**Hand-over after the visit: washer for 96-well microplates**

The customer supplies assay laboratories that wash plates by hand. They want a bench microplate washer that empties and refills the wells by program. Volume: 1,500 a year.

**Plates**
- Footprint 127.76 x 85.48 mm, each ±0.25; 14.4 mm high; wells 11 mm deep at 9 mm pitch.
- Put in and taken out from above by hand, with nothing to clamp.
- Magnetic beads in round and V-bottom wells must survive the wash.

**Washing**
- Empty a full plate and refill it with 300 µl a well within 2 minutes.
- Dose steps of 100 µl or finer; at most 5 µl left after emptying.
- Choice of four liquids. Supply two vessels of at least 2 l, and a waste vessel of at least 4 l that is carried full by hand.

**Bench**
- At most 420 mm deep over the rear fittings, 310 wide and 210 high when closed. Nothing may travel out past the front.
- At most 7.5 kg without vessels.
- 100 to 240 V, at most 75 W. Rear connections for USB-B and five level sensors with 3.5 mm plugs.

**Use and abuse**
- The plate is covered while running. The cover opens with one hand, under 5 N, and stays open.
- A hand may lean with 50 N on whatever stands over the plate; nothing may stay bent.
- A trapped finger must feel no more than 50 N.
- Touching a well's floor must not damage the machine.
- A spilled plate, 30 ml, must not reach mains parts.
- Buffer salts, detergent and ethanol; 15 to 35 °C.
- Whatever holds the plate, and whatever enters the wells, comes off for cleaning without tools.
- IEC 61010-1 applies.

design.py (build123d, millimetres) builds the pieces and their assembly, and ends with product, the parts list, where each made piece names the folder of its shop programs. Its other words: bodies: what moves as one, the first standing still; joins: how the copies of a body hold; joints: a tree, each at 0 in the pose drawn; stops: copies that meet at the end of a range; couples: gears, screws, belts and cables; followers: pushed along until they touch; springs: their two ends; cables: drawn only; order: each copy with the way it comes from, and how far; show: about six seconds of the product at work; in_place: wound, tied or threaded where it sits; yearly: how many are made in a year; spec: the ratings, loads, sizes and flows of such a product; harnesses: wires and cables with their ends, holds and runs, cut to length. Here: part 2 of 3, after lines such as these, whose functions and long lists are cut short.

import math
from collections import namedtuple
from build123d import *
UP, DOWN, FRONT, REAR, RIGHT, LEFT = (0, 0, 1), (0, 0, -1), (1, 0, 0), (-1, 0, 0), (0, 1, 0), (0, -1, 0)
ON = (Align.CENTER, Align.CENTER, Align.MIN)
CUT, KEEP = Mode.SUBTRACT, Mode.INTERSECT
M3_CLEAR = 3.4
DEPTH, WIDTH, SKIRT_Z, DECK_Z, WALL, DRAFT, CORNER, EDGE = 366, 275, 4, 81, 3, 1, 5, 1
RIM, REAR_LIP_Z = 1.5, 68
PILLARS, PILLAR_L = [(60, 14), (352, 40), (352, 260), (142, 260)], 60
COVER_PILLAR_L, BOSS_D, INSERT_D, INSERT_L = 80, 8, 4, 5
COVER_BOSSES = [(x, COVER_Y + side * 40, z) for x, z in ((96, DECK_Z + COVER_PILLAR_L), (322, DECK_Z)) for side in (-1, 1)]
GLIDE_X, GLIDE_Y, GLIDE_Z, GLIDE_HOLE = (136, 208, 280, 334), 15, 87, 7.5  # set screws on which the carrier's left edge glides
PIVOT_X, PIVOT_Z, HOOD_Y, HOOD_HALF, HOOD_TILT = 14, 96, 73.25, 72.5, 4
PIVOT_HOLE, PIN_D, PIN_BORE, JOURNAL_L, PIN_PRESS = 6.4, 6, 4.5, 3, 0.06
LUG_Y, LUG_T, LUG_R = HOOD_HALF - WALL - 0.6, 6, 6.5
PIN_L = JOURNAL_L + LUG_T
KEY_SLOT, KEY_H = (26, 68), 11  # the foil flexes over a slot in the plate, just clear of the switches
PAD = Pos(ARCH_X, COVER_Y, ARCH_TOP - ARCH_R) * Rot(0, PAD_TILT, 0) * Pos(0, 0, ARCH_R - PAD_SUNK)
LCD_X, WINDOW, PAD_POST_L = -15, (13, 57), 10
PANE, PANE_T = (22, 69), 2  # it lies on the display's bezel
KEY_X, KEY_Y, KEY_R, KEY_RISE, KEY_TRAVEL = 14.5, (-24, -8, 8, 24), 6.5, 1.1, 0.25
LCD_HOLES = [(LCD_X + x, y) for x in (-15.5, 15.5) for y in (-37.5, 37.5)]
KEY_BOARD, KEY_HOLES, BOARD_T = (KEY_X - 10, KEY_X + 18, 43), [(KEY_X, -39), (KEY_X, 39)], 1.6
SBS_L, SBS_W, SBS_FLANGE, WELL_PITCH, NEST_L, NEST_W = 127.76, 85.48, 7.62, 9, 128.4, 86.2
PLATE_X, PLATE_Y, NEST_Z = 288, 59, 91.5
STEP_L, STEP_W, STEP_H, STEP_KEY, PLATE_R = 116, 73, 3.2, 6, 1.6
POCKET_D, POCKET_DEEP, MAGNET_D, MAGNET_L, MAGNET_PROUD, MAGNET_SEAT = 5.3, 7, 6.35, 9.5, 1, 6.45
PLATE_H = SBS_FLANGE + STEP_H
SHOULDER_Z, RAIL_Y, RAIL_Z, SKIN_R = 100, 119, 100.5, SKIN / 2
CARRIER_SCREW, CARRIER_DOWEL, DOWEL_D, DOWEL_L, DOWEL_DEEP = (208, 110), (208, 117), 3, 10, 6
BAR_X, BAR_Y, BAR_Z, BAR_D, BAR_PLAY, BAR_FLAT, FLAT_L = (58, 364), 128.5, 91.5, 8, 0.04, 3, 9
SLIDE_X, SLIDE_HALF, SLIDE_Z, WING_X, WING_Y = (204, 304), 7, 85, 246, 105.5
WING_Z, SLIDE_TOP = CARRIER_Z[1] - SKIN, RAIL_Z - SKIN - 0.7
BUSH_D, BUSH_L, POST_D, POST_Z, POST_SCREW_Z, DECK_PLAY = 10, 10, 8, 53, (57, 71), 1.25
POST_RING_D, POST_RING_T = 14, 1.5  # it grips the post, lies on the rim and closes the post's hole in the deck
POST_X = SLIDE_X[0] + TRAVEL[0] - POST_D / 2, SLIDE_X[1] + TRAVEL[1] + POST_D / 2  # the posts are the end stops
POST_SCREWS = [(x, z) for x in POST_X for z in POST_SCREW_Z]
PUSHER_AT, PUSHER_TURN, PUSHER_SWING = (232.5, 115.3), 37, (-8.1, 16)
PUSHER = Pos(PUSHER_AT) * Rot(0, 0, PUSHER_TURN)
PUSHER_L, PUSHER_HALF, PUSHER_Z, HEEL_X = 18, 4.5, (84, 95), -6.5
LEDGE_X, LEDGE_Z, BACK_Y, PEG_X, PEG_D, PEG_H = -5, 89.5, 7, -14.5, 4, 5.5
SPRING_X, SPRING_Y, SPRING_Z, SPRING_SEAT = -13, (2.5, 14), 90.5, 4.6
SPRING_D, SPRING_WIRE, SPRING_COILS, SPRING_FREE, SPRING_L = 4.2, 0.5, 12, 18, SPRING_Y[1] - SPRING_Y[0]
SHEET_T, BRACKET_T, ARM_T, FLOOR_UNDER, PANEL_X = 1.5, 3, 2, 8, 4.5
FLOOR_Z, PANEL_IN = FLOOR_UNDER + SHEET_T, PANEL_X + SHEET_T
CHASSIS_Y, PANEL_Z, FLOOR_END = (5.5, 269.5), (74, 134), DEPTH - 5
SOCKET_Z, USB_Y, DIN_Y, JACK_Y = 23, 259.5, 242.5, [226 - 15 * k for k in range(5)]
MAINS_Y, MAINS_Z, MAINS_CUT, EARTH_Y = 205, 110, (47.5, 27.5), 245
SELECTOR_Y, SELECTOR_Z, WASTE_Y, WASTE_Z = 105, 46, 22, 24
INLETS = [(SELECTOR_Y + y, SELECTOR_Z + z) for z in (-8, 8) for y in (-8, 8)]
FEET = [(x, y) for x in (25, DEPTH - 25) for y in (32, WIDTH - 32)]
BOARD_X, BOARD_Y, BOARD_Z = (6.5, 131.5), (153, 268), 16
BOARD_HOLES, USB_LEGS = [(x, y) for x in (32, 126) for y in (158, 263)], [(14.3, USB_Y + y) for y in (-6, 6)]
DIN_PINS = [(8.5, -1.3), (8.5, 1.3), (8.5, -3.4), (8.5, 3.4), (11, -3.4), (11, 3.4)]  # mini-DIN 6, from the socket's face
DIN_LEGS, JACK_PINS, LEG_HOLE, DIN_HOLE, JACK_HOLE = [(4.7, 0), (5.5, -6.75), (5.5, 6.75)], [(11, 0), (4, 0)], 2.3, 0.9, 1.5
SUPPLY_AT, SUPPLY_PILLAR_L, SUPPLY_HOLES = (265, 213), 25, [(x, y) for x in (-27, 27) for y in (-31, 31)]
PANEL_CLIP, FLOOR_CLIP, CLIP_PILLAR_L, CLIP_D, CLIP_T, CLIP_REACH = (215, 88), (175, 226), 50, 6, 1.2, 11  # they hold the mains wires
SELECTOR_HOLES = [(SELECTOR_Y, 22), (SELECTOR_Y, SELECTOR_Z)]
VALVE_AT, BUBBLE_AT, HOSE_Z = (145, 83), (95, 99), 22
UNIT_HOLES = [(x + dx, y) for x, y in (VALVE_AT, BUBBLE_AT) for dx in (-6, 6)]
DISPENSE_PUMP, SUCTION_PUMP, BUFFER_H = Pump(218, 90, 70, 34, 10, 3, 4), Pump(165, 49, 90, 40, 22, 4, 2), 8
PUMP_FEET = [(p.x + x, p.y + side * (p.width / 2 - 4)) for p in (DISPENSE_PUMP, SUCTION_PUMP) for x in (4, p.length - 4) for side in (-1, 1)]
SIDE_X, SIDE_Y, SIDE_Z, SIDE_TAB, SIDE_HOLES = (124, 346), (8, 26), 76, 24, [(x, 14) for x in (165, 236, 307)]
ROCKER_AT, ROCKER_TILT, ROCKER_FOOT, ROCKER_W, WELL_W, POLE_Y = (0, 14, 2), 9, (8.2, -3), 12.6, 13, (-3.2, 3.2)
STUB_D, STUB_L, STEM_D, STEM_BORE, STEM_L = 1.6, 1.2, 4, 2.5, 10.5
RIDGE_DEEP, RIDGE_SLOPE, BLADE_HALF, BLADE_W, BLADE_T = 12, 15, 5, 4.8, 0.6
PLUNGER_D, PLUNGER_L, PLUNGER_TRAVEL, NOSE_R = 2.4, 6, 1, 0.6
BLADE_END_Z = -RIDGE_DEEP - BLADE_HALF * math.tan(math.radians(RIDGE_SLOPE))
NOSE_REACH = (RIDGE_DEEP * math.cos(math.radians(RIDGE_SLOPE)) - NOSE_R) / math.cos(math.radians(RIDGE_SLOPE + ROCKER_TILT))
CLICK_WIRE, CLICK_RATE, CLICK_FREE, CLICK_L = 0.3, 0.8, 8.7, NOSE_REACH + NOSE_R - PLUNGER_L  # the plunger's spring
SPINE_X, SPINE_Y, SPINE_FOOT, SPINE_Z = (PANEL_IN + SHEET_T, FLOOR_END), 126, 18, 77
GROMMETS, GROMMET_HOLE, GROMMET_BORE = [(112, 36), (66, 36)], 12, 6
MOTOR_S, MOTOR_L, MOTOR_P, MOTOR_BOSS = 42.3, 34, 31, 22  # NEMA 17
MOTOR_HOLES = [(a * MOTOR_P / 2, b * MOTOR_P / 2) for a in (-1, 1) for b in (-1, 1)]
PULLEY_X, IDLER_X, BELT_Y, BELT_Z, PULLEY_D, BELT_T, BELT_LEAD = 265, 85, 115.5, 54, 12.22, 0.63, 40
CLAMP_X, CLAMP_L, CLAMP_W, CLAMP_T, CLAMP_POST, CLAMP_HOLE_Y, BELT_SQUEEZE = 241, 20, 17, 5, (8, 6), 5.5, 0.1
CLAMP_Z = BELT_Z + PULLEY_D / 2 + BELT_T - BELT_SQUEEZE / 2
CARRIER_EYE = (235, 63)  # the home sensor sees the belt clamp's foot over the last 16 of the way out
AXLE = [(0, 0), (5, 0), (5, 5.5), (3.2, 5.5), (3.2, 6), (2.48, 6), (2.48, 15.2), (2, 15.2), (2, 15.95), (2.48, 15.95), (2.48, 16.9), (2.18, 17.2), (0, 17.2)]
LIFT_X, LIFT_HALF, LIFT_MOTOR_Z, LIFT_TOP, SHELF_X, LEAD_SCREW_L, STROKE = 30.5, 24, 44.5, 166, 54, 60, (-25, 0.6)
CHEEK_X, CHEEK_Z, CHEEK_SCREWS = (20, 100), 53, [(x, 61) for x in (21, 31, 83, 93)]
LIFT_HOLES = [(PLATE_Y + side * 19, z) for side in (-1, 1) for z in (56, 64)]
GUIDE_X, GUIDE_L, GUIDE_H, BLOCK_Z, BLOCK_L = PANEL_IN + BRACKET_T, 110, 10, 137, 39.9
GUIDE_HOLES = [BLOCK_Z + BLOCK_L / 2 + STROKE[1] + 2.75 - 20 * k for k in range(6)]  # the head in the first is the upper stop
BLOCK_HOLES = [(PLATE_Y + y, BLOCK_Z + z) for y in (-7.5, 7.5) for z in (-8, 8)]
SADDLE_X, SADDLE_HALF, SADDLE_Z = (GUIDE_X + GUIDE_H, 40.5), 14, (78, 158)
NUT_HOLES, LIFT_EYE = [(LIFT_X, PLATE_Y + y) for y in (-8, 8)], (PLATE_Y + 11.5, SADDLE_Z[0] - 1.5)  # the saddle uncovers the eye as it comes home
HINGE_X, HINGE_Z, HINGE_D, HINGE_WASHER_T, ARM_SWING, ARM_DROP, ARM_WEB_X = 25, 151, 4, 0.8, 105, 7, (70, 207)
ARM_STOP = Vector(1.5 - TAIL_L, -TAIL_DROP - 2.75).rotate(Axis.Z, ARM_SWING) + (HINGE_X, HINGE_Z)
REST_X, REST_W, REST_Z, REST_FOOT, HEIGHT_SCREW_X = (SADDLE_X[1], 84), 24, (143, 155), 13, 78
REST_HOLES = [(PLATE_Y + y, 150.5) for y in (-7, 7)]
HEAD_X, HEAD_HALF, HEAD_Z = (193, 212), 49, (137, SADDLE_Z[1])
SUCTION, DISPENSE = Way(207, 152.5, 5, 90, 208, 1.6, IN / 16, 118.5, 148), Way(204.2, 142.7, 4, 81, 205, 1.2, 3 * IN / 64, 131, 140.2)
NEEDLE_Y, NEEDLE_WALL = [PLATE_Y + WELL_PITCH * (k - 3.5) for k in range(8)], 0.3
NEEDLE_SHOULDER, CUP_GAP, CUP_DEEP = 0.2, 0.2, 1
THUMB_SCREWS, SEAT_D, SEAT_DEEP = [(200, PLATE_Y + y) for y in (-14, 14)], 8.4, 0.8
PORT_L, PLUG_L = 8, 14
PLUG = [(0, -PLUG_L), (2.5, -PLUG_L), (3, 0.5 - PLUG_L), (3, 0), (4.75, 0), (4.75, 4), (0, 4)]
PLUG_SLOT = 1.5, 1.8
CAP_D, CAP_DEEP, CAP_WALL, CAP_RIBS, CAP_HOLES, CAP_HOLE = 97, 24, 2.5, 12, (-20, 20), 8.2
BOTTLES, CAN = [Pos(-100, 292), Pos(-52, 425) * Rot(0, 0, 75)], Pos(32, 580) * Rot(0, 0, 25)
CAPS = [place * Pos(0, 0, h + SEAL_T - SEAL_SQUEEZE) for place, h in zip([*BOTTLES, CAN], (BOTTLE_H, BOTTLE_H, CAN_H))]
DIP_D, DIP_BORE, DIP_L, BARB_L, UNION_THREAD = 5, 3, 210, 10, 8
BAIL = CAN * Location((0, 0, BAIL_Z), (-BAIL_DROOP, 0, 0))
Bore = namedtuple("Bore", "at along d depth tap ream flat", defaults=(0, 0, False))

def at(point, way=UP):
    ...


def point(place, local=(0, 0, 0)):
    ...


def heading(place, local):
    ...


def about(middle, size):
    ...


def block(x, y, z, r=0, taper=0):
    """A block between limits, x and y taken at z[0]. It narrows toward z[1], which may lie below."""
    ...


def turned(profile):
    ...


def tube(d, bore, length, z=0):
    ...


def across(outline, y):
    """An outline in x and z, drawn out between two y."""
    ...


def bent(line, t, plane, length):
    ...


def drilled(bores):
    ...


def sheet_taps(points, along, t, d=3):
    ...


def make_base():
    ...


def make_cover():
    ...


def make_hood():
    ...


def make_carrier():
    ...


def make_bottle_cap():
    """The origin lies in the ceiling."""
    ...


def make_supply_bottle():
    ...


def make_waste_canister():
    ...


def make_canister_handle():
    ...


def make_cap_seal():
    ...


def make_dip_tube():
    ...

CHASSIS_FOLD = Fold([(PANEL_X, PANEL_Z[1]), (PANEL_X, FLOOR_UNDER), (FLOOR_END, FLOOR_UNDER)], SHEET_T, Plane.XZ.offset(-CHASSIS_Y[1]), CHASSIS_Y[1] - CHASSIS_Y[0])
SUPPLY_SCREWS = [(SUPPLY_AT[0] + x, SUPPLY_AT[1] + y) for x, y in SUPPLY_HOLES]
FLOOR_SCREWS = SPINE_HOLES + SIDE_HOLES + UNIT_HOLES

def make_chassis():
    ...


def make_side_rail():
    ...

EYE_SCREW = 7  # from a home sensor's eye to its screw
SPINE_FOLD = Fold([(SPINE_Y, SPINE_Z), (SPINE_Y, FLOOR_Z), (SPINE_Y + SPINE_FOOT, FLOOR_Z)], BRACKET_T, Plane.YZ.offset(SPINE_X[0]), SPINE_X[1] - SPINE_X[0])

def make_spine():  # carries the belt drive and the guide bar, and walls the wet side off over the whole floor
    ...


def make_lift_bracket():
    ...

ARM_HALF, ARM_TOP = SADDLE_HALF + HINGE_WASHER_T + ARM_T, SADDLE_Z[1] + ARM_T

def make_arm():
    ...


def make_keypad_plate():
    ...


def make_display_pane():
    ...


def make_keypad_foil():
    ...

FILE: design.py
def board(x, y, *holes):
    with BuildPart() as bare:
        add(block(x, y, (0, BOARD_T)))
        for d, points in holes:
            with Locations(*points):
                Hole(d / 2)
    return bare.part


def pads(pins, *ys):
    """Where the pins of rear sockets meet the main board."""
    return [(PANEL_IN + a, y + b) for y in ys for a, b in pins]


def make_main_board():
    return board(BOARD_X, BOARD_Y, (3.2, BOARD_HOLES), (LEG_HOLE, USB_LEGS + pads(DIN_LEGS, DIN_Y)), (DIN_HOLE, pads(DIN_PINS, DIN_Y)), (JACK_HOLE, pads(JACK_PINS, *JACK_Y)))


def make_key_board():
    return board(KEY_BOARD[:2], about(0, 2 * KEY_BOARD[2]), (3.2, KEY_HOLES))


# ---------------------------------------------------------------- Machined pieces

MAGNET_XY = [(2 * WELL_PITCH * (i - 2.5), 2 * WELL_PITCH * (j - 1.5)) for j in range(4) for i in range(6)]
WELL_XY = [(WELL_PITCH * (i - 5.5), WELL_PITCH * (j - 3.5)) for j in range(8) for i in range(12)]
PLATE_BORES = ([Bore((x, y, PLATE_H), DOWN, POCKET_D, POCKET_DEEP, flat=True) for x, y in WELL_XY]
               + [Bore((x, y, PLATE_H), DOWN, MAGNET_SEAT, MAGNET_L - MAGNET_PROUD, flat=True) for x, y in MAGNET_XY]
               + [Bore((x, y, SBS_FLANGE), DOWN, 2.5, 4) for x in (-27, 27) for y in about(0, (SBS_W + STEP_W) / 2)])
STEP = [(-STEP_L / 2, -STEP_W / 2), (-STEP_L / 2, STEP_W / 2), (STEP_L / 2, STEP_W / 2), (STEP_L / 2, STEP_KEY - STEP_W / 2), (STEP_L / 2 - STEP_KEY, -STEP_W / 2)]


def make_magnet_plate():
    with BuildPart() as plate:
        add(block(about(0, SBS_L), about(0, SBS_W), (0, SBS_FLANGE), PLATE_R))  # SBS plate
        with BuildSketch(Plane.XY.offset(SBS_FLANGE)):
            Polygon(*STEP[::-1], align=None)
        extrude(amount=STEP_H)
        add(drilled(PLATE_BORES), mode=CUT)  # wells 96
    return plate.part


SLIDE_BORES = [Bore((SLIDE_X[0], BAR_Y, BAR_Z), FRONT, BUSH_D - 0.2, SLIDE_X[1] - SLIDE_X[0], ream=BUSH_D),
               Bore(point(PUSHER, (SPRING_X, BACK_Y, SPRING_Z)), heading(PUSHER, RIGHT), SPRING_SEAT, SPRING_Y[1] - BACK_Y),
               Bore((CLAMP_X, BELT_Y, LEDGE_Z), DOWN, M3_CLEAR, LEDGE_Z - SLIDE_Z), Bore((*PUSHER_AT, LEDGE_Z), DOWN, DOWEL_D - 0.2, LEDGE_Z - SLIDE_Z, ream=DOWEL_D - 0.015),
               Bore((*CARRIER_SCREW, WING_Z), DOWN, 3, WING_Z - SLIDE_Z, 8), Bore((*CARRIER_DOWEL, WING_Z), DOWN, DOWEL_D - 0.2, WING_Z - SLIDE_Z, ream=DOWEL_D - 0.015)]


def make_slide():
    flank = BAR_Y - SLIDE_HALF
    with BuildPart() as slide:
        add(block((SLIDE_X[0], WING_X), (WING_Y, flank), (SLIDE_Z, WING_Z)))
        with Locations(PUSHER):  # room for the pusher and its heel
            add([block((-40, 40), (-40, BACK_Y), (LEDGE_Z, WING_Z)), block((-40, LEDGE_X), (-40, BACK_Y), (SLIDE_Z, LEDGE_Z))], mode=CUT)
        add(block(SLIDE_X, about(BAR_Y, 2 * SLIDE_HALF), (SLIDE_Z, SLIDE_TOP)))
        chamfer(slide.edges().filter_by(Axis.Z).group_by(Axis.Y)[-1], 1)
        for corner in ((WING_X, flank, SLIDE_Z), point(PUSHER, (LEDGE_X, BACK_Y, SLIDE_Z)), point(PUSHER, (0, BACK_Y, WING_Z))):
            fillet(slide.edges().filter_by(Axis.Z).sort_by_distance(tuple(corner))[0], 3.5)
        add(drilled(SLIDE_BORES), mode=CUT)
    return slide.part


BAR_BORES = [Bore((x, BAR_Y, BAR_Z + BAR_FLAT), DOWN, 3.2, 2 * BAR_FLAT) for x in POST_X]


def make_guide_bar():
    with BuildPart() as bar:
        add(at((BAR_X[0], BAR_Y, BAR_Z), FRONT) * tube(BAR_D - BAR_PLAY, 0, BAR_X[1] - BAR_X[0]))
        for x in POST_X:  # flats for post and screw
            for side in (-1, 1):
                add(block(about(x, FLAT_L), about(BAR_Y, 10), (BAR_Z + side * BAR_FLAT, BAR_Z + side * 5)), mode=CUT)
        add(drilled(BAR_BORES), mode=CUT)
    return bar.part


POST_L, POST_FLAT, POST_SHOULDER = BAR_Z - BAR_FLAT - POST_Z, SPINE_Y + BRACKET_T - BAR_Y, SPINE_Z - POST_Z
POST_BORES = [Bore((0, 0, POST_L), DOWN, 3, 9.5, 7.5), *sheet_taps([(0, POST_FLAT, z - POST_Z) for z in POST_SCREW_Z], RIGHT, POST_D / 2 - POST_FLAT)]
AXLE_BORES = [Bore((0, 0, 0), UP, 3, 7.5, 6)]


def make_bar_post():
    with BuildPart() as post:
        Cylinder(POST_D / 2, POST_L, align=ON)
        add(block(about(0, POST_D), (-POST_D, POST_FLAT), (0, POST_SHOULDER)), mode=CUT)  # the shoulder stands on the spine's edge
        add(drilled(POST_BORES), mode=CUT)
    return post.part


def make_idler_axle():
    with BuildPart() as axle:
        add(turned(AXLE))
        add(drilled(AXLE_BORES), mode=CUT)
    return axle.part


CLAMP_H = SLIDE_Z - CLAMP_Z
CLAMP_BORES = [Bore((0, 0, CLAMP_H), DOWN, 3, 10, 8), *[Bore((0, y, 0), UP, 3, CLAMP_T, CLAMP_T) for y in (-CLAMP_HOLE_Y, CLAMP_HOLE_Y)]]


def make_belt_clamp():
    with BuildPart() as clamp:
        Box(CLAMP_L, CLAMP_W, CLAMP_T, align=ON)
        Box(*CLAMP_POST, CLAMP_H, align=ON)
        add(drilled(CLAMP_BORES), mode=CUT)
    return clamp.part


PUSHER_BORES = [Bore((0, 0, PUSHER_Z[1]), DOWN, DOWEL_D + 0.1, PUSHER_Z[1] - LEDGE_Z + 0.5)]


def make_pusher():
    with BuildPart() as lever:
        with BuildSketch(Plane.XY.offset(PUSHER_Z[0])):
            Circle(PUSHER_HALF)
            Rectangle(PUSHER_L, 2 * PUSHER_HALF, align=(Align.MAX, Align.CENTER))
        extrude(amount=PUSHER_Z[1] - PUSHER_Z[0])
        add(block((HEEL_X, PUSHER_L), about(0, PUSHER_L), (PUSHER_Z[0], LEDGE_Z)), mode=CUT)
        with BuildSketch(Plane.XZ.offset(-SPRING_Y[0])):  # the spring's pocket opens downward, so that the lever lifts off
            with Locations((SPRING_X, SPRING_Z - PUSHER_L / 2)):
                SlotCenterToCenter(PUSHER_L, SPRING_SEAT, rotation=90)
        extrude(amount=SPRING_Y[0] - BACK_Y, mode=CUT)
        add(drilled(PUSHER_BORES), mode=CUT)
    return lever.part


def make_pusher_spring():
    return tube(SPRING_D, SPRING_D - 2 * SPRING_WIRE, SPRING_L)


SADDLE_BORES = [Bore((LIFT_X, PLATE_Y, SADDLE_Z[0]), UP, 9, LEAD_SCREW_L - 5), Bore((LIFT_X, PLATE_Y, SADDLE_Z[0]), UP, 10.4, 12, flat=True),
                *[Bore((x, y, SADDLE_Z[0]), UP, 3, 10, 8) for x, y in NUT_HOLES],
                *[Bore((SADDLE_X[1], y, z), REAR, M3_CLEAR, SADDLE_X[1] - SADDLE_X[0]) for y, z in BLOCK_HOLES], *[Bore((SADDLE_X[1], y, z), REAR, 6, 4, flat=True) for y, z in BLOCK_HOLES],
                Bore((HINGE_X, PLATE_Y - SADDLE_HALF, HINGE_Z), RIGHT, 3.8, 2 * SADDLE_HALF, ream=HINGE_D + 0.03),
                Bore((HINGE_X, PLATE_Y, SADDLE_Z[1]), DOWN, 3, 8, 7), *[Bore((SADDLE_X[1], y, z), REAR, 3, 10, 8) for y, z in REST_HOLES],
                *[Bore((ARM_STOP.X, PLATE_Y + side * SADDLE_HALF, ARM_STOP.Y), (0, -side, 0), 3, 8.5, 7) for side in (-1, 1)]]


def make_saddle():
    with BuildPart() as saddle:
        add(block(SADDLE_X, about(PLATE_Y, 2 * SADDLE_HALF), SADDLE_Z))
        add(drilled(SADDLE_BORES), mode=CUT)
    return saddle.part


REST_BORES = [*sheet_taps([(HEIGHT_SCREW_X, PLATE_Y, REST_Z[1])], DOWN, REST_Z[1] - REST_Z[0], 4),
              *[Bore((REST_X[1], y, z), REAR, 6, REST_X[1] - REST_X[0] - REST_FOOT, flat=True) for y, z in REST_HOLES],
              *[Bore((REST_X[0], y, z), FRONT, M3_CLEAR, REST_FOOT + 0.5) for y, z in REST_HOLES]]


def make_arm_rest():
    with BuildPart() as rest:
        add(block(REST_X, about(PLATE_Y, REST_W), REST_Z))
        add(drilled(REST_BORES), mode=CUT)
    return rest.part


PLUG_PORTS = [((w.bore_x, PLATE_Y + side * HEAD_HALF, w.bore_z), (0, -side, 0), w) for w in (SUCTION, DISPENSE) for side in (-1, 1)]
BARB_PORTS = [((HEAD_X[0], w.port_y, w.bore_z), FRONT, w) for w in (SUCTION, DISPENSE)]
HEAD_BORES = ([Bore(p, way, w.bore_d, HEAD_HALF + 1) for p, way, w in PLUG_PORTS]
              + [Bore(p, way, w.bore_d - 1, w.bore_x - HEAD_X[0] - 0.5) for p, way, w in BARB_PORTS]
              + [b for p, way, _ in PLUG_PORTS + BARB_PORTS for b in (Bore(p, way, SEAT_D, SEAT_DEEP, flat=True), Bore(p, way, 6.6, 2, flat=True))]
              + [Bore(p, way, 6, length + 2.5, length + 1) for ports, length in ((PLUG_PORTS, PLUG_L), (BARB_PORTS, PORT_L)) for p, way, _ in ports]
              + [Bore((w.needle_x, y, HEAD_Z[0]), UP, d, depth, flat=True) for w in (SUCTION, DISPENSE) for y in NEEDLE_Y
                 for d, depth in ((w.needle_d + 2 * CUP_GAP, CUP_DEEP), (w.seat_d, w.top_z - HEAD_Z[0]))]
              + [Bore((w.needle_x, y, HEAD_Z[0]), UP, w.needle_d - 2 * NEEDLE_SHOULDER, w.bore_z - 1.5 - HEAD_Z[0]) for w in (SUCTION, DISPENSE) for y in NEEDLE_Y]
              + [Bore((x, y, HEAD_Z[1]), DOWN, 4, 11, 9) for x, y in THUMB_SCREWS])


def make_manifold():
    with BuildPart() as manifold:
        add(block(HEAD_X, about(PLATE_Y, 2 * HEAD_HALF), HEAD_Z))
        for cut in drilled(HEAD_BORES):
            add(cut, mode=CUT)
    return manifold.part


def needle(way):
    return tube(way.needle_d, way.needle_d - 2 * NEEDLE_WALL, way.top_z - way.tip_z)


def make_suction_needle():
    return needle(SUCTION)


def make_dispense_needle():
    return needle(DISPENSE)


def make_bore_plug():
    with BuildPart() as plug:
        add(turned(PLUG))
        add(block((-6, 6), about(0, PLUG_SLOT[0]), (PLUG[-1][1], PLUG[-1][1] - PLUG_SLOT[1])), mode=CUT)
    return plug.part


JOURNAL_R, KNURL_R = PIN_D / 2 - 0.05, (PIN_D + PIN_PRESS) / 2
PIN = [(PIN_BORE / 2, 0), (JOURNAL_R - 0.2, 0), (JOURNAL_R, 0.4), (JOURNAL_R, JOURNAL_L), (KNURL_R, JOURNAL_L + 0.3), (KNURL_R, PIN_L), (PIN_BORE / 2, PIN_L)]


def make_hood_pin():  # knurled where it sits in the lug
    return turned(PIN)


# ---------------------------------------------------------------- Bought parts

def hexagon(flats, length, z=0, bore=0):
    with BuildPart() as solid:
        with BuildSketch(Plane.XY.offset(z)):
            RegularPolygon(flats / 2, 6, major_radius=False)
            if bore:
                Circle(bore / 2, mode=CUT)
        extrude(amount=length)
    return solid.part


def unit(*solids, less=()):
    with BuildPart() as whole:
        add(solids)
        if less:
            add(less, mode=CUT)
    return whole.part


def screw(standard, length):  # M3
    head, flats = {"ISO4762": ([(2.75, 0), (2.75, 2.7), (2.5, 3), (0, 3)], 2.5), "ISO7380": ([(2.85, 0), (2.85, 0.3), (2.2, 1.1), (1.3, 1.65), (0, 1.65)], 2)}[standard]
    return unit(turned([(0, -length), (1.15, -length), (1.5, 0.35 - length), (1.5, 0), *head]), less=[hexagon(flats, 2, head[-1][1] - 1.1)])


def set_screw(d, length):
    return unit(turned([(0, -length), (0.39 * d, -length), (d / 2, 0.12 * d - length), (d / 2, 0), (0, 0)]), less=[hexagon(d / 2, 2, -2)])


def lock_nut():  # M3
    return unit(hexagon(5.5, 2.4, 0, 3), tube(5.2, 3, 1.6, 2.4))


def grommet():
    r, bore = GROMMET_HOLE / 2, GROMMET_BORE / 2
    return turned([(bore, -2), (r + 2, -2), (r + 2, 0), (r, 0), (r, BRACKET_T), (r + 0.8, BRACKET_T), (r - 1, BRACKET_T + 2), (bore, BRACKET_T + 2)])


def sealant():
    """A bead along the spine's foot and up its end, on the wet side."""
    return unit(block((PANEL_IN, FLOOR_END), (SPINE_Y - 1, SPINE_Y + BRACKET_T), (FLOOR_Z, FLOOR_Z + 4)),
                block((PANEL_IN, PANEL_IN + 4), (SPINE_Y - 1, SPINE_Y + BRACKET_T), (FLOOR_Z, PANEL_Z[0])), less=[bent(*SPINE_FOLD), bent(*CHASSIS_FOLD)])


def cable_clip():
    """A P-clip about its screw; the cable runs along x."""
    r = CLIP_D / 2 + CLIP_T
    loop = at((-5, CLIP_REACH, r), FRONT)
    return unit(loop * tube(2 * r, 0, 10), block((-5, 5), (-5, CLIP_REACH), (0, 2 * CLIP_T)), less=[loop * tube(CLIP_D, 0, 10), tube(M3_CLEAR, 0, 2 * CLIP_T)])


def pillar(length):  # M3, male at the top
    return unit(hexagon(5.5, length), tube(3, 0, 5, length), less=[tube(3, 0, 8)])


def barb(d, z=0, nut=False):
    """For hose of bore d; the crest is 1.2 d. Where the hose is under pressure, a nut clamps it on the crest."""
    clamp = [(d / 2 + 3, z), (d / 2 + 3, z + 8), (d / 2 + 1, z + 8), (d / 2 + 1, z + 2), (d / 2, z + 2)] if nut else [(d / 2, z)]
    return turned([(0.3 * d, z), *clamp, (d / 2, z + BARB_L - 4), (0.6 * d, z + BARB_L - 4), (0.42 * d, z + BARB_L), (0.3 * d, z + BARB_L)])


def port_barb(d, nut=False):
    return unit(tube(6, 0, PORT_L, -PORT_L), tube(9, 0, 1), hexagon(7, 3, 1), barb(d, 4, nut), less=[tube(0.6 * d, 0, PORT_L + 4, -PORT_L)])


def union(outer, inner, elbow=False):
    """A bulkhead union, M8, with its flange on z = 0."""
    nose = [tube(outer + 4, 0, 7.5 + outer / 2, 3), at((0, 0, 8), FRONT) * barb(outer, 3)] if elbow else [barb(outer, 3)]
    way = [tube(0.6 * inner, 0, UNION_THREAD + 9, -UNION_THREAD)] + elbow * [at((0, 0, 8), FRONT) * tube(0.6 * outer, 0, 7)]
    return unit(hexagon(12, 3), tube(8, 0, UNION_THREAD, -UNION_THREAD), at((0, 0, -UNION_THREAD), DOWN) * barb(inner), *nose, less=way)


def socket(mouth, out, row, pins):
    """The shell of a JST PH header."""
    wide = 2 * pins + 2.2
    return Plane(origin=mouth, x_dir=row, z_dir=out) * unit(block(about(0, wide + 1.4), (-3, 3), (-6.5, 0)), less=[block(about(0, wide), (-2.4, 2.4), (-4.7, 0))])


MOTOR_PLUG = (MOTOR_S / 2 + 6, 0, 6 - MOTOR_L)


def stepper(shaft):
    with BuildPart() as motor:
        add(block(about(0, MOTOR_S), about(0, MOTOR_S), (-MOTOR_L, 0)))
        chamfer(motor.edges().filter_by(Axis.Z), 4.5)
        add([tube(MOTOR_BOSS, 0, 2), socket(MOTOR_PLUG, FRONT, RIGHT, 4)])
        add([tube(shaft + 0.2, 0, 9, -7), *drilled([Bore((x, y, 0), DOWN, 3, 4.5) for x, y in MOTOR_HOLES])], mode=CUT)
    return motor.part


def motor_shaft():
    return unit(tube(5, 0, 30.8, -6.8), less=[block((-3, 3), (2, 3), (9, 24))])


def wheel(hub):
    """The blank of a GT2 pulley, about the belt's middle."""
    r, end = PULLEY_D / 2, 4.5 + hub
    return turned([(2.5, -4.5), (8, -4.5), (8, -3.5), (r, -3.5), (r, 3.5), (8, 3.5), (8, end), (2.5, end)])


def pulley():
    """The set screw's hole lies along y."""
    with BuildPart() as toothed:
        add(wheel(7))
        with PolarLocations(PULLEY_D / 2, BELT_LEAD // 2):
            Cylinder(0.6, 7, mode=CUT)
        add(drilled([Bore((0, 8, 8), LEFT, 3, 7)]), mode=CUT)
    return toothed.part


def belt():
    with BuildPart() as loop:
        with BuildSketch(Plane.XZ):
            SlotCenterToCenter(PULLEY_X - IDLER_X, PULLEY_D + 2 * BELT_T)
            SlotCenterToCenter(PULLEY_X - IDLER_X, PULLEY_D, mode=CUT)
        extrude(amount=3, both=True)
    return loop.part


def guide_rail():
    heads = [b for z in GUIDE_HOLES for b in (Bore((6.5, 0, z), REAR, 6, 3.5), Bore((6.5, 0, z), REAR, 3.5, 6.5))]
    return unit(block((0, 6.5), (-4.5, 4.5), about(sum(GUIDE_HOLES) / 6, GUIDE_L)), less=[*drilled(heads), *[block((3.7, 4.7), (y, y + 0.8), (0, 200)) for y in (-4.5, 3.7)]])


def guide_block():
    z = about(BLOCK_Z, BLOCK_L)
    return unit(unit(block((2, GUIDE_H), (-10, 10), z), less=[block((0, 6.6), (-4.55, 4.55), z), *drilled([Bore((GUIDE_H, y - PLATE_Y, h), REAR, 3, 3) for y, h in BLOCK_HOLES])]),
                *[block((3.75, 4.65), (y, y + 0.9), z) for y in (-4.65, 3.75)])


EYE_H, EYE_PLUG = 7, (-EYE_SCREW - 9, 0, 3.5)


def home_sensor():
    """Its eye lies over the origin and looks along z."""
    return unit(block((-EYE_SCREW - 3.5, 3), (-5, 5), (0, EYE_H)), socket(EYE_PLUG, REAR, RIGHT, 3), less=[Pos(-EYE_SCREW, 0) * tube(3.2, 0, EYE_H), tube(3, 0, 0.5, EYE_H - 0.5)])


def pump_ports(p):
    """Tips of inlet and outlet, and the socket's mouth."""
    z = FLOOR_Z + BUFFER_H
    return (p.x - BARB_L, p.y + 7, z + p.port_z), (p.x - BARB_L, p.y - 7, z + p.port_z), (p.x + 20, p.y, z + p.width + 6)


def pump(p, nuts=False):
    z, (inlet, outlet, plug) = FLOOR_Z + BUFFER_H, pump_ports(p)
    return unit(block((p.x, p.x + p.length), about(p.y, p.width), (z, z + 2), 3), block((p.x + 8, p.x + p.width), about(p.y, p.width), (z, z + p.width), 3),
                at((p.x + p.width, p.y, z + p.width / 2), FRONT) * tube(p.width - 9, 0, p.length - p.width - 8), socket(plug, UP, RIGHT, p.pins),
                *[at((p.x + 8, y, h), REAR) * unit(tube(p.hose + 3, 0.6 * p.hose, 8), barb(p.hose, 8, nuts)) for _, y, h in (inlet, outlet)], less=drilled([Bore((x, y, z), UP, 3.2, 2) for x, y in PUMP_FEET]))


VALVE_PLUG, BUBBLE_PLUG, SELECTOR_PLUG = (*VALVE_AT, 56), (*BUBBLE_AT, 35.5), (32, SELECTOR_Y + 8, HOSE_Z)
SELECTOR_OUT = (PANEL_IN + 20, BUBBLE_AT[1], HOSE_Z)


def floor_unit(place):
    return unit(block(about(place[0], 22), about(place[1], 14), (FLOOR_Z, FLOOR_Z + 20)), less=drilled([Bore((x, y, FLOOR_Z), UP, 3, 6) for x, y in UNIT_HOLES]))


def dispense_valve():
    x, y = VALVE_AT
    return unit(floor_unit(VALVE_AT), Pos(x, y) * tube(14, 0, 21, FLOOR_Z + 20), socket(VALVE_PLUG, UP, RIGHT, 2),
                at((x + 11, y, HOSE_Z), FRONT) * barb(3, nut=True), at((x - 11, y, HOSE_Z), REAR) * barb(3, nut=True))


def bubble_sensor():
    return unit(floor_unit(BUBBLE_AT), socket(BUBBLE_PLUG, UP, RIGHT, 3), less=[at((*BUBBLE_AT, HOSE_Z), FRONT) * tube(5, 0, 30, -15)])


def selector():
    return unit(block((PANEL_IN, SELECTOR_OUT[0]), about(SELECTOR_Y, 34), (14, SELECTOR_Z + 16)), at(SELECTOR_OUT, FRONT) * barb(3), socket(SELECTOR_PLUG, FRONT, RIGHT, 5),
                *[at((SELECTOR_OUT[0], y, z), FRONT) * tube(14, 0, 26) for y, z in INLETS], *[at((PANEL_IN, y, z), REAR) * unit(tube(6, 1.8, 6), barb(3, 6)) for y, z in INLETS],
                less=drilled([Bore((PANEL_IN, y, z), FRONT, 3, 6) for y, z in SELECTOR_HOLES]))


TERMINALS = [(SUPPLY_AT[0] - 41, SUPPLY_AT[1] + 33 - 9.5 * k, FLOOR_Z + SUPPLY_PILLAR_L + 17) for k in range(5)]  # L, N, earth, minus, plus


def power_supply():
    return unit(block((-32.5, 49.5), (-41, 41), (0, 30)), block((-49.5, 0), (-41, 41), (0, 1.5)), block((-47.5, 0), (-10.5, 38.5), (0, 17)),
                *[block((-47.5, 0), about(37.75 - 9.5 * k, 1.5), (0, 25)) for k in range(6)], less=drilled([Bore((x, y, 0), UP, 3, 6) for x, y in SUPPLY_HOLES]))


MAINS = Location(Plane(origin=(PANEL_X, MAINS_Y, MAINS_Z), x_dir=UP, z_dir=REAR))
MAINS_TABS = {"L": (4, 14), "N": (-4, 14), "E": (0, -11.5)}

ROCKER, STEMS = Location(ROCKER_AT, (0, -ROCKER_TILT, 0)), [at((0, y, 0), DOWN) for y in POLE_Y]
POLES, PLUNGERS = [Pos(ROCKER_AT) * Pos(0, y) for y in POLE_Y], [MAINS * ROCKER * stem for stem in STEMS]


def pivot_stubs(play=0):
    return [at((0, side * WELL_W / 2, 0), (0, -side, 0)) * tube(STUB_D - play, 0, STUB_L - play) for side in (-1, 1)]


def mains_inlet():  # IEC C14
    floor = Vector(ROCKER_FOOT).rotate(Axis.Z, -ROCKER_TILT).Y  # the well's floor stops the rocker both ways
    with BuildPart() as inlet:
        add([block((-15.5, 15.5), about(0, 51.5), (0, 3), 2), block(about(0, MAINS_CUT[1] - 0.4), about(0, MAINS_CUT[0] - 0.4), (-24, 0), 2.3)])
        with BuildSketch(Plane.XY.offset(3)):
            Polygon((-12.3, -21.8), (12.3, -21.8), (12.3, -10.2), (7.3, -5.2), (-7.3, -5.2), (-12.3, -10.2), align=None)
        extrude(amount=-16.5, mode=CUT)
        add([Pos(ROCKER_AT) * unit(block((-9.6, 9.6), about(0, WELL_W), (floor, 1)), less=pivot_stubs(0.05)), block((-12, 12), (-3.7, 4.3), (2.5, 3))], mode=CUT)
        for pole in POLES:
            add([pole * block((-BLADE_HALF, BLADE_HALF), about(0, BLADE_W), (BLADE_END_Z, floor)), pole * contact_blade()], mode=CUT)
        add([block(about(x, 2), about(y, 4), (-14, 1.5)) for x, y in ((-7, -15.5), (7, -15.5), (0, -11.5))])
        add([block(about(x, 0.8), about(y, 4.8), (-32, -24)) for x, y in MAINS_TABS.values()])
        add([across([(s * 13.25, -1.6), (s * 14.55, -1.6), (s * 13.25, -8.5)], (-4, 4)) for s in (-1, 1)])
    return inlet.part


def mains_rocker():
    x, z = ROCKER_FOOT
    with BuildPart() as rocker:
        add(across([(-8.8, 3.2), (-x, z), (x, z), (8.8, 3.2), (0, 1.8)], about(0, ROCKER_W)))
        add([stem * tube(STEM_D, 0, STEM_L) for stem in STEMS])
        add([stem * tube(STEM_BORE, 0, STEM_L) for stem in STEMS] + pivot_stubs(), mode=CUT)
    return ROCKER * rocker.part


def rocker_plunger():
    shank = turned([(0, CLICK_L), (PLUNGER_D / 2, CLICK_L), (PLUNGER_D / 2, STEM_L), (NOSE_R, NOSE_REACH), (0, NOSE_REACH)])
    return unit(shank, Pos(0, 0, NOSE_REACH) * Solid.make_sphere(NOSE_R))


def contact_blade():
    return bent([(BLADE_HALF, BLADE_END_Z), (0, -RIDGE_DEEP), (-BLADE_HALF, BLADE_END_Z)], BLADE_T, Plane.XZ.offset(-BLADE_W / 2), BLADE_W)


def rear_socket(wide, high, *nose, hollow):
    """It stands on the main board; the origin lies on the panel's inner face."""
    return unit(block((0, 14), about(0, wide), (BOARD_Z + BOARD_T - SOCKET_Z, high)), *nose, less=[hollow])


def solder_pins(hole, points):
    return [Pos(x, y, BOARD_Z + BOARD_T - SOCKET_Z) * tube(hole - 0.3, 0, 3.2, -3.2) for x, y in points]


DISPLAY_PLUG, BEZEL_H = (0, 22, -9.6), PAD_POST_L - PANE_T


def display():
    return unit(block((-18, 18), (-40, 40), (-BOARD_T, 0)), block(about(0, 24.3), about(0, 71.3), (0, BEZEL_H)), block((-9, 9), (-10, 30), (-3.6, 0)), socket(DISPLAY_PLUG, DOWN, RIGHT, 4),
                less=[block((-8, 8), about(0, 64.5), (6.6, BEZEL_H)), *drilled([Bore((x - LCD_X, y, 0), DOWN, 3.2, BOARD_T) for x, y in LCD_HOLES])])


# ---------------------------------------------------------------- Places

def below(points, z=FLOOR_UNDER):
    return [at((x, y, z), DOWN) for x, y in points]


def above(points, z):
    return [Pos(x, y, z) for x, y in points]


def facing(points, x, way):
    return [at((x, y, z), way) for y, z in points]


CARRIER_MOTOR = Location(Plane(origin=(PULLEY_X, SPINE_Y + BRACKET_T, BELT_Z), x_dir=FRONT, z_dir=LEFT))
LIFT_MOTOR = Pos(LIFT_X, PLATE_Y, LIFT_MOTOR_Z)
CARRIER_SENSOR = Location(Plane(origin=(CARRIER_EYE[0], SPINE_Y + BRACKET_T + EYE_H, CARRIER_EYE[1]), x_dir=FRONT, z_dir=LEFT))
LIFT_SENSOR = Location(Plane(origin=(GUIDE_X, *LIFT_EYE), x_dir=LEFT, z_dir=FRONT))
DISPLAY, WASTE = PAD * Pos(LCD_X, 0, -PAD_POST_L), at((PANEL_X, WASTE_Y, WASTE_Z), REAR)
CLAMP_PLATE_Z = CLAMP_Z - BELT_T + BELT_SQUEEZE
CAP_UNIONS = [cap * Pos(x, 0, CAP_WALL) * Rot(0, 0, 180) for cap in CAPS for x in CAP_HOLES]
CLIP_PILLARS = [Location(Plane(origin=(PANEL_IN, *PANEL_CLIP), x_dir=DOWN, z_dir=FRONT)), Pos(*FLOOR_CLIP, FLOOR_Z)]
CLIPS = [place * Pos(0, 0, CLIP_PILLAR_L) for place in CLIP_PILLARS]
PAD_DOWN = (PAD * Pos(DOWN)).position - PAD.position
EARTH_X = PANEL_IN, PANEL_IN + 5.1  # the inlet's earth ring has a washer and nut of its own, the supply's lies on top
SCREWS = {  # those of the drives and pumps have a locking patch
    "Foot screw": ("ISO4762", 8, below(FEET, FLOOR_UNDER - 2.5)),
    "Supply screw": ("ISO7380", 6, below(SUPPLY_SCREWS)),
    "Pillar screw": ("ISO7380", 6, [place * at((0, 0, -SHEET_T), DOWN) for place in CLIP_PILLARS]),
    "Clip screw": ("ISO7380", 8, [place * Pos(0, 0, 2 * CLIP_T) for place in CLIPS]),
    "Board screw": ("ISO4762", 6, above(BOARD_HOLES, BOARD_Z + BOARD_T)),
    "Selector screw": ("ISO7380", 6, facing(SELECTOR_HOLES, PANEL_X, REAR)),
    "Rail screw": ("ISO4762", 6, facing([(PLATE_Y, z) for z in GUIDE_HOLES[1:]], GUIDE_X + 3, FRONT)),
    "Stop screw": ("ISO4762", 10, facing([(PLATE_Y, GUIDE_HOLES[0])], GUIDE_X + 6, FRONT)),
    "Lift motor screw": ("ISO4762", 6, [LIFT_MOTOR * Pos(x, y, BRACKET_T) for x, y in MOTOR_HOLES]),
    "Saddle screw": ("ISO4762", 20, facing(BLOCK_HOLES, SADDLE_X[1] - 4, FRONT)),
    "Nut screw": ("ISO4762", 10, below(NUT_HOLES, SADDLE_Z[0] - 3.5)),
    "Arm stop": ("ISO4762", 6, [at((ARM_STOP.X, PLATE_Y + side * SADDLE_HALF, ARM_STOP.Y), (0, side, 0)) for side in (-1, 1)]),
    "Sensor screw": ("ISO7380", 10, [LIFT_SENSOR * Pos(-EYE_SCREW, 0, EYE_H), CARRIER_SENSOR * at((-EYE_SCREW, 0, 0), DOWN)]),
    "Lift screw": ("ISO7380", 5, facing(LIFT_HOLES, PANEL_X, REAR)),
    "Carrier motor screw": ("ISO7380", 6, [CARRIER_MOTOR * Pos(x, y, BRACKET_T) for x, y in MOTOR_HOLES]),
    "Axle screw": ("ISO4762", 8, [at((IDLER_X, SPINE_Y + BRACKET_T, BELT_Z), RIGHT)]),
    "Clamp screw": ("ISO4762", 8, below([(CLAMP_X, BELT_Y + y) for y in (-CLAMP_HOLE_Y, CLAMP_HOLE_Y)], CLAMP_PLATE_Z - 3)),
    "Floor screw": ("ISO7380", 5, below(FLOOR_SCREWS)),
    "Pump screw": ("ISO4762", 5, above(PUMP_FEET, FLOOR_Z + BUFFER_H + 2)),
    "Pad screw": ("ISO7380", 6, [PAD * place for place in below(LCD_HOLES + KEY_HOLES, -PAD_POST_L - BOARD_T)]),
    "Cover screw": ("ISO4762", 8, below([p[:2] for p in COVER_BOSSES], DECK_Z - WALL)),
    "Base screw": ("ISO7380", 6, below(PILLARS)),
    "Bar screw": ("ISO7380", 12, above([(x, BAR_Y) for x in POST_X], BAR_Z + BAR_FLAT)),
    "Post screw": ("ISO7380", 6, [at((x, SPINE_Y, z), LEFT) for x, z in POST_SCREWS]),
    "Cheek screw": ("ISO4762", 6, [at((x, SIDE_Y[1] - BRACKET_T, z), LEFT) for x, z in CHEEK_SCREWS]),
    "Rest screw": ("ISO4762", 20, facing(REST_HOLES, REST_X[0] + REST_FOOT, FRONT)),
    "Drive screw": ("ISO7380", 10, [Pos(CLAMP_X, BELT_Y, LEDGE_Z)]),
}


def copies(piece, places):
    return [place * piece for place in places]


def screws(name):
    standard, length, places = SCREWS[name]
    return copies(screw(standard, length), places)


if __name__ == "__main__":
    insert, rubber_foot = tube(INSERT_D, 3, INSERT_L, -INSERT_L), turned([(1.6, 0), (7.5, 0), (6.5, -8), (3.5, -8), (3.5, -2.5), (1.6, -2.5)])
    assembly = Compound(children=[
        Pos() * make_chassis(),  # Chassis-1
        Pos() * make_base(),  # Base-1
        Pos() * make_cover(),  # Cover-1
        Location((PIVOT_X, HOOD_Y, PIVOT_Z), (0, -HOOD_TILT, 0)) * make_hood(),  # Hood-1
        *copies(make_hood_pin(), [at((PIVOT_X, HOOD_Y + side * (LUG_Y + JOURNAL_L), PIVOT_Z), (0, -side, 0)) for side in (-1, 1)]),  # Hood pin
        *copies(rubber_foot, above(FEET, FLOOR_UNDER)),  # Foot
        *copies(lock_nut(), above(FEET, FLOOR_Z) + below(PUMP_FEET)),  # Lock nut
        *copies(insert, below(PILLARS, FLOOR_Z + PILLAR_L) + [at(p, DOWN) for p in COVER_BOSSES]),  # Insert
        *copies(pillar(PILLAR_L), above(PILLARS, FLOOR_Z)),  # Base pillar
        *copies(pillar(COVER_PILLAR_L), above([p[:2] for p in COVER_BOSSES[:2]], DECK_Z)),  # Cover pillar
        PAD * make_keypad_plate(),  # Keypad plate-1
        PAD * make_keypad_foil(),  # Keypad foil-1
        PAD * Pos(LCD_X, 0) * make_display_pane(),  # Display pane-1
        *copies(tube(4.2, 3, PAD_POST_L), [PAD * place for place in below(LCD_HOLES + KEY_HOLES, 0)]),  # Pad standoff
        DISPLAY * display(),  # Display-1
        DISPLAY * block((-8, 8), about(0, 64.5), (6.6, 7.4)),  # Display glass-1
        PAD * Pos(0, 0, -PAD_POST_L) * Rot(180, 0, 0) * make_key_board(),  # Key board-1
        *copies(unit(block((-3, 3), (-3, 3), (0, 3.5)), less=[tube(3.6, 0, 2, 1.5)]), [PAD * Pos(KEY_X, y, -PAD_POST_L) for y in KEY_Y]),  # Key switch
        *copies(tube(3.5, 0, KEY_H - 1.5 - KEY_TRAVEL, 1.5 + KEY_TRAVEL), [PAD * Pos(KEY_X, y, -PAD_POST_L) for y in KEY_Y]),  # Key
        Pos() * make_carrier(),  # Carrier-1
        Pos(PLATE_X, PLATE_Y, NEST_Z) * make_magnet_plate(),  # Magnet plate-1
        *copies(tube(MAGNET_D, 0, MAGNET_L), [Pos(PLATE_X + x, PLATE_Y + y, NEST_Z + PLATE_H + MAGNET_PROUD - MAGNET_L) for x, y in MAGNET_XY]),  # Magnet
        Pos() * make_slide(),  # Slide-1
        *copies(tube(BUSH_D, BAR_D, BUSH_L), [at((x, BAR_Y, BAR_Z), FRONT) for x in (SLIDE_X[0], SLIDE_X[1] - BUSH_L)]),  # Bush
        PUSHER * make_pusher(),  # Pusher-1
        Pos(*PUSHER_AT, SLIDE_Z) * tube(DOWEL_D, 0, DOWEL_L),  # Pusher pin-1
        PUSHER * at((SPRING_X, SPRING_Y[0], SPRING_Z), RIGHT) * make_pusher_spring(),  # Pusher spring-1
        Pos(*CARRIER_DOWEL, WING_Z - DOWEL_DEEP) * tube(DOWEL_D, 0, DOWEL_L),  # Carrier dowel-1
        Pos(*CARRIER_SCREW, SHOULDER_Z) * unit(tube(12, 0, 2.5, 5), tube(6, 0, 5), tube(3, 0, 10, -10)),  # Carrier screw-1
        Pos() * make_guide_bar(),  # Guide bar-1
        *copies(make_bar_post(), [Pos(x, BAR_Y, POST_Z) for x in POST_X]),  # Bar post
        *copies(tube(POST_RING_D, POST_D, POST_RING_T), [Pos(x, BAR_Y, DECK_Z + RIM) for x in POST_X]),  # Post ring
        Pos() * make_side_rail(),  # Side rail-1
        *copies(set_screw(4, 20), [Pos(x, GLIDE_Y, GLIDE_Z) for x in GLIDE_X]),  # Glide screw
        *copies(hexagon(7, 3.2, 0, 4), [Pos(x, GLIDE_Y, SIDE_Z - BRACKET_T - 3.2) for x in GLIDE_X]),  # Glide nut
        Pos() * make_spine(),  # Spine-1
        *copies(grommet(), [at((x, SPINE_Y, z), RIGHT) for x, z in GROMMETS]),  # Grommet
        Pos() * sealant(),  # Sealant-1
        CARRIER_MOTOR * Rot(0, 0, 180) * stepper(5),  # Carrier motor-1
        CARRIER_MOTOR * motor_shaft(),  # Motor shaft-1
        Location((PULLEY_X, BELT_Y, BELT_Z), (90, 0, 0)) * pulley(),  # Pulley-1
        Pos(PULLEY_X, BELT_Y - 8, BELT_Z + 7) * set_screw(3, 5),  # Pulley screw-1
        at((IDLER_X, SPINE_Y, BELT_Z), LEFT) * make_idler_axle(),  # Idler axle-1
        at((IDLER_X, BELT_Y, BELT_Z), LEFT) * wheel(0),  # Idler-1
        at((IDLER_X, SPINE_Y - AXLE[6][1] - 0.05, BELT_Z), LEFT) * unit(tube(9, 4, 0.7), less=[block((-6, 0), (-1.7, 1.7), (0, 1))]),  # Idler clip-1
        Pos((PULLEY_X + IDLER_X) / 2, BELT_Y, BELT_Z) * belt(),  # Belt-1
        Pos(CLAMP_X, BELT_Y, CLAMP_Z) * make_belt_clamp(),  # Belt clamp-1
        Pos(CLAMP_X, BELT_Y, CLAMP_PLATE_Z) * unit(block(about(0, CLAMP_L), about(0, CLAMP_W), (-3, 0)), less=[Pos(0, y) * tube(3.2, 0, 3, -3) for y in (-CLAMP_HOLE_Y, CLAMP_HOLE_Y)]),  # Clamp plate-1
        *copies(home_sensor(), [LIFT_SENSOR, CARRIER_SENSOR]),  # Home sensor
        Pos() * make_lift_bracket(),  # Lift bracket-1
        LIFT_MOTOR * stepper(8),  # Lift motor-1
        LIFT_MOTOR * tube(8, 0, LEAD_SCREW_L + 6.8, -6.8),  # Lead screw-1
        Pos(LIFT_X, PLATE_Y, SADDLE_Z[0]) * unit(tube(22, 8, 3.5, -3.5), tube(10.2, 8, 11.5), less=[Pos(0, y) * tube(3.5, 0, 4, -4) for y in (-8, 8)]),  # Lift nut-1
        Pos(GUIDE_X, PLATE_Y) * guide_rail(),  # Lift rail-1
        Pos(GUIDE_X, PLATE_Y) * guide_block(),  # Lift block-1
        SCREWS["Stop screw"][2][0] * tube(5.8, 3.2, 3, -3),  # Stop sleeve-1
        Pos() * make_saddle(),  # Saddle-1
        at((HINGE_X, PLATE_Y - 18, HINGE_Z), RIGHT) * tube(HINGE_D, 0, 36),  # Arm pin-1
        Pos(HINGE_X, PLATE_Y, SADDLE_Z[1]) * set_screw(3, 5),  # Pin screw-1
        at((HINGE_X, PLATE_Y - SADDLE_HALF, HINGE_Z), LEFT) * tube(9, 4.3, HINGE_WASHER_T),  # Arm washer-1
        at((HINGE_X, PLATE_Y + SADDLE_HALF, HINGE_Z), RIGHT) * tube(8, 4.3, HINGE_WASHER_T),  # Wave washer-1
        Pos() * make_arm_rest(),  # Arm rest-1
        at((HEIGHT_SCREW_X, PLATE_Y, SADDLE_Z[1] - 20), DOWN) * set_screw(4, 20),  # Height screw-1
        at((HEIGHT_SCREW_X, PLATE_Y, REST_Z[0]), DOWN) * hexagon(7, 3.2, 0, 4),  # Height nut-1
        Pos() * make_arm(),  # Arm-1
        Pos() * make_manifold(),  # Manifold-1
        *copies(make_suction_needle(), [Pos(SUCTION.needle_x, y, SUCTION.tip_z) for y in NEEDLE_Y]),  # Suction needle
        *copies(make_dispense_needle(), [Pos(DISPENSE.needle_x, y, DISPENSE.tip_z) for y in NEEDLE_Y]),  # Dispense needle
        *copies(Solid.make_torus(3.5, 0.5), [at(p, way) * Pos(0, 0, SEAT_DEEP / 2) for p, way, _ in PLUG_PORTS + BARB_PORTS]),  # O-ring
        *copies(make_bore_plug(), [at(p, -Vector(way)) for p, way, _ in PLUG_PORTS]),  # Bore plug
        at(BARB_PORTS[0][0], REAR) * port_barb(4),  # Suction barb-1
        at(BARB_PORTS[1][0], REAR) * port_barb(3, nut=True),  # Dispense barb-1
        *copies(unit(tube(12, 0, 4), tube(4, 0, 10, -10)), above(THUMB_SCREWS, ARM_TOP)),  # Thumb screw
        *copies(unit(tube(8, 0, BUFFER_H), tube(3, 0, 6, -6), less=[tube(3, 0, 3.5, BUFFER_H - 3.5)]), above(PUMP_FEET, FLOOR_Z)),  # Buffer
        Pos() * pump(DISPENSE_PUMP, nuts=True),  # Dispense pump-1
        Pos() * pump(SUCTION_PUMP),  # Suction pump-1
        Pos() * dispense_valve(),  # Dispense valve-1
        Pos() * bubble_sensor(),  # Bubble sensor-1
        Pos() * selector(),  # Selector-1
        Pos(*SUPPLY_AT, FLOOR_Z + SUPPLY_PILLAR_L) * power_supply(),  # Power supply-1
        *copies(pillar(SUPPLY_PILLAR_L), above(SUPPLY_SCREWS, FLOOR_Z)),  # Supply pillar
        *copies(unit(hexagon(5.5, CLIP_PILLAR_L), less=[tube(3, 0, 8, z) for z in (0, CLIP_PILLAR_L - 8)]), CLIP_PILLARS),  # Clip pillar
        *copies(cable_clip(), CLIPS),  # Cable clip
        MAINS * mains_inlet(),  # Mains inlet-1
        MAINS * mains_rocker(),  # Mains rocker-1
        *copies(tube(PLUNGER_D, PLUNGER_D - 2 * CLICK_WIRE, CLICK_L), PLUNGERS),  # Rocker spring
        *copies(rocker_plunger(), PLUNGERS),  # Rocker plunger
        *copies(contact_blade(), [MAINS * pole for pole in POLES]),  # Contact blade
        at((PANEL_X, EARTH_Y, MAINS_Z), FRONT) * tube(4, 0, 15),  # Earth stud-1
        *copies(tube(7.6, 4.1, 0.9, 1), [at((x, EARTH_Y, MAINS_Z), FRONT) for x in EARTH_X]),  # Earth washer
        *copies(hexagon(7, 3.2, 0, 4), [at((x + 1.9, EARTH_Y, MAINS_Z), FRONT) for x in EARTH_X]),  # Earth nut
        *copies(tube(4.2, 3, BOARD_Z - FLOOR_UNDER), above(BOARD_HOLES, FLOOR_UNDER)),  # Board standoff
        Pos(0, 0, BOARD_Z) * make_main_board(),  # Main board-1
        Pos(PANEL_IN, USB_Y, SOCKET_Z) * rear_socket(12, 5.4, block((-2, 0), (-6, 6), (-5.4, 5.4)), hollow=unit(block((-2, 7), (-4.2, 4.2), (-3.9, 3.9)), less=[block((-1, 7), (-2.8, 2.8), (-1.6, 1.6))])),  # USB socket-1
        Pos(PANEL_IN, DIN_Y, SOCKET_Z) * rear_socket(14, 7, *solder_pins(DIN_HOLE, DIN_PINS), *solder_pins(LEG_HOLE, DIN_LEGS), hollow=at((0, 0, 0), FRONT) * tube(9.6, 7.6, 8)),  # Accessory socket-1
        *copies(rear_socket(12, 5.4, at((0, 0, 0), REAR) * tube(8, 0, 8), *solder_pins(JACK_HOLE, JACK_PINS), hollow=at((-8, 0, 0), FRONT) * tube(3.6, 0, 15)), [Pos(PANEL_IN, y, SOCKET_Z) for y in JACK_Y]),  # Level jack
        *copies(hexagon(11, 2, 0, 8), [at((PANEL_X, y, SOCKET_Z), REAR) for y in JACK_Y]),  # Jack nut
        *copies(union(7, 4), [WASTE, CAP_UNIONS[5]]),  # Waste union
        CAP_UNIONS[4] * union(7, 4, elbow=True),  # Waste elbow-1
        *copies(union(3, 3, elbow=True), CAP_UNIONS[:4]),  # Cap elbow
        *copies(hexagon(12, 3, -3, 8), [WASTE * Pos(0, 0, -SHEET_T)] + [p * Pos(0, 0, -CAP_WALL) for p in CAP_UNIONS]),  # Union nut
        *copies(make_supply_bottle(), BOTTLES),  # Supply bottle
        CAN * make_waste_canister(),  # Waste canister-1
        BAIL * make_canister_handle(),  # Canister handle-1
        *copies(make_bottle_cap(), CAPS[:2]),  # Supply cap
        CAPS[2] * make_bottle_cap(),  # Waste cap-1
        *copies(make_cap_seal(), CAPS),  # Cap seal
        *copies(make_dip_tube(), [p * Pos(0, 0, -UNION_THREAD) for p in CAP_UNIONS[:4:2]]),  # Dip tube
        *copies(unit(tube(12, 0, 18, -18), barb(3), less=[tube(1.8, 0, 16, -16)]), [p * Pos(0, 0, -UNION_THREAD - DIP_L) for p in CAP_UNIONS[:4:2]]),  # Sieve
        *screws("Foot screw"),  # Foot screw
        *screws("Supply screw"),  # Supply screw
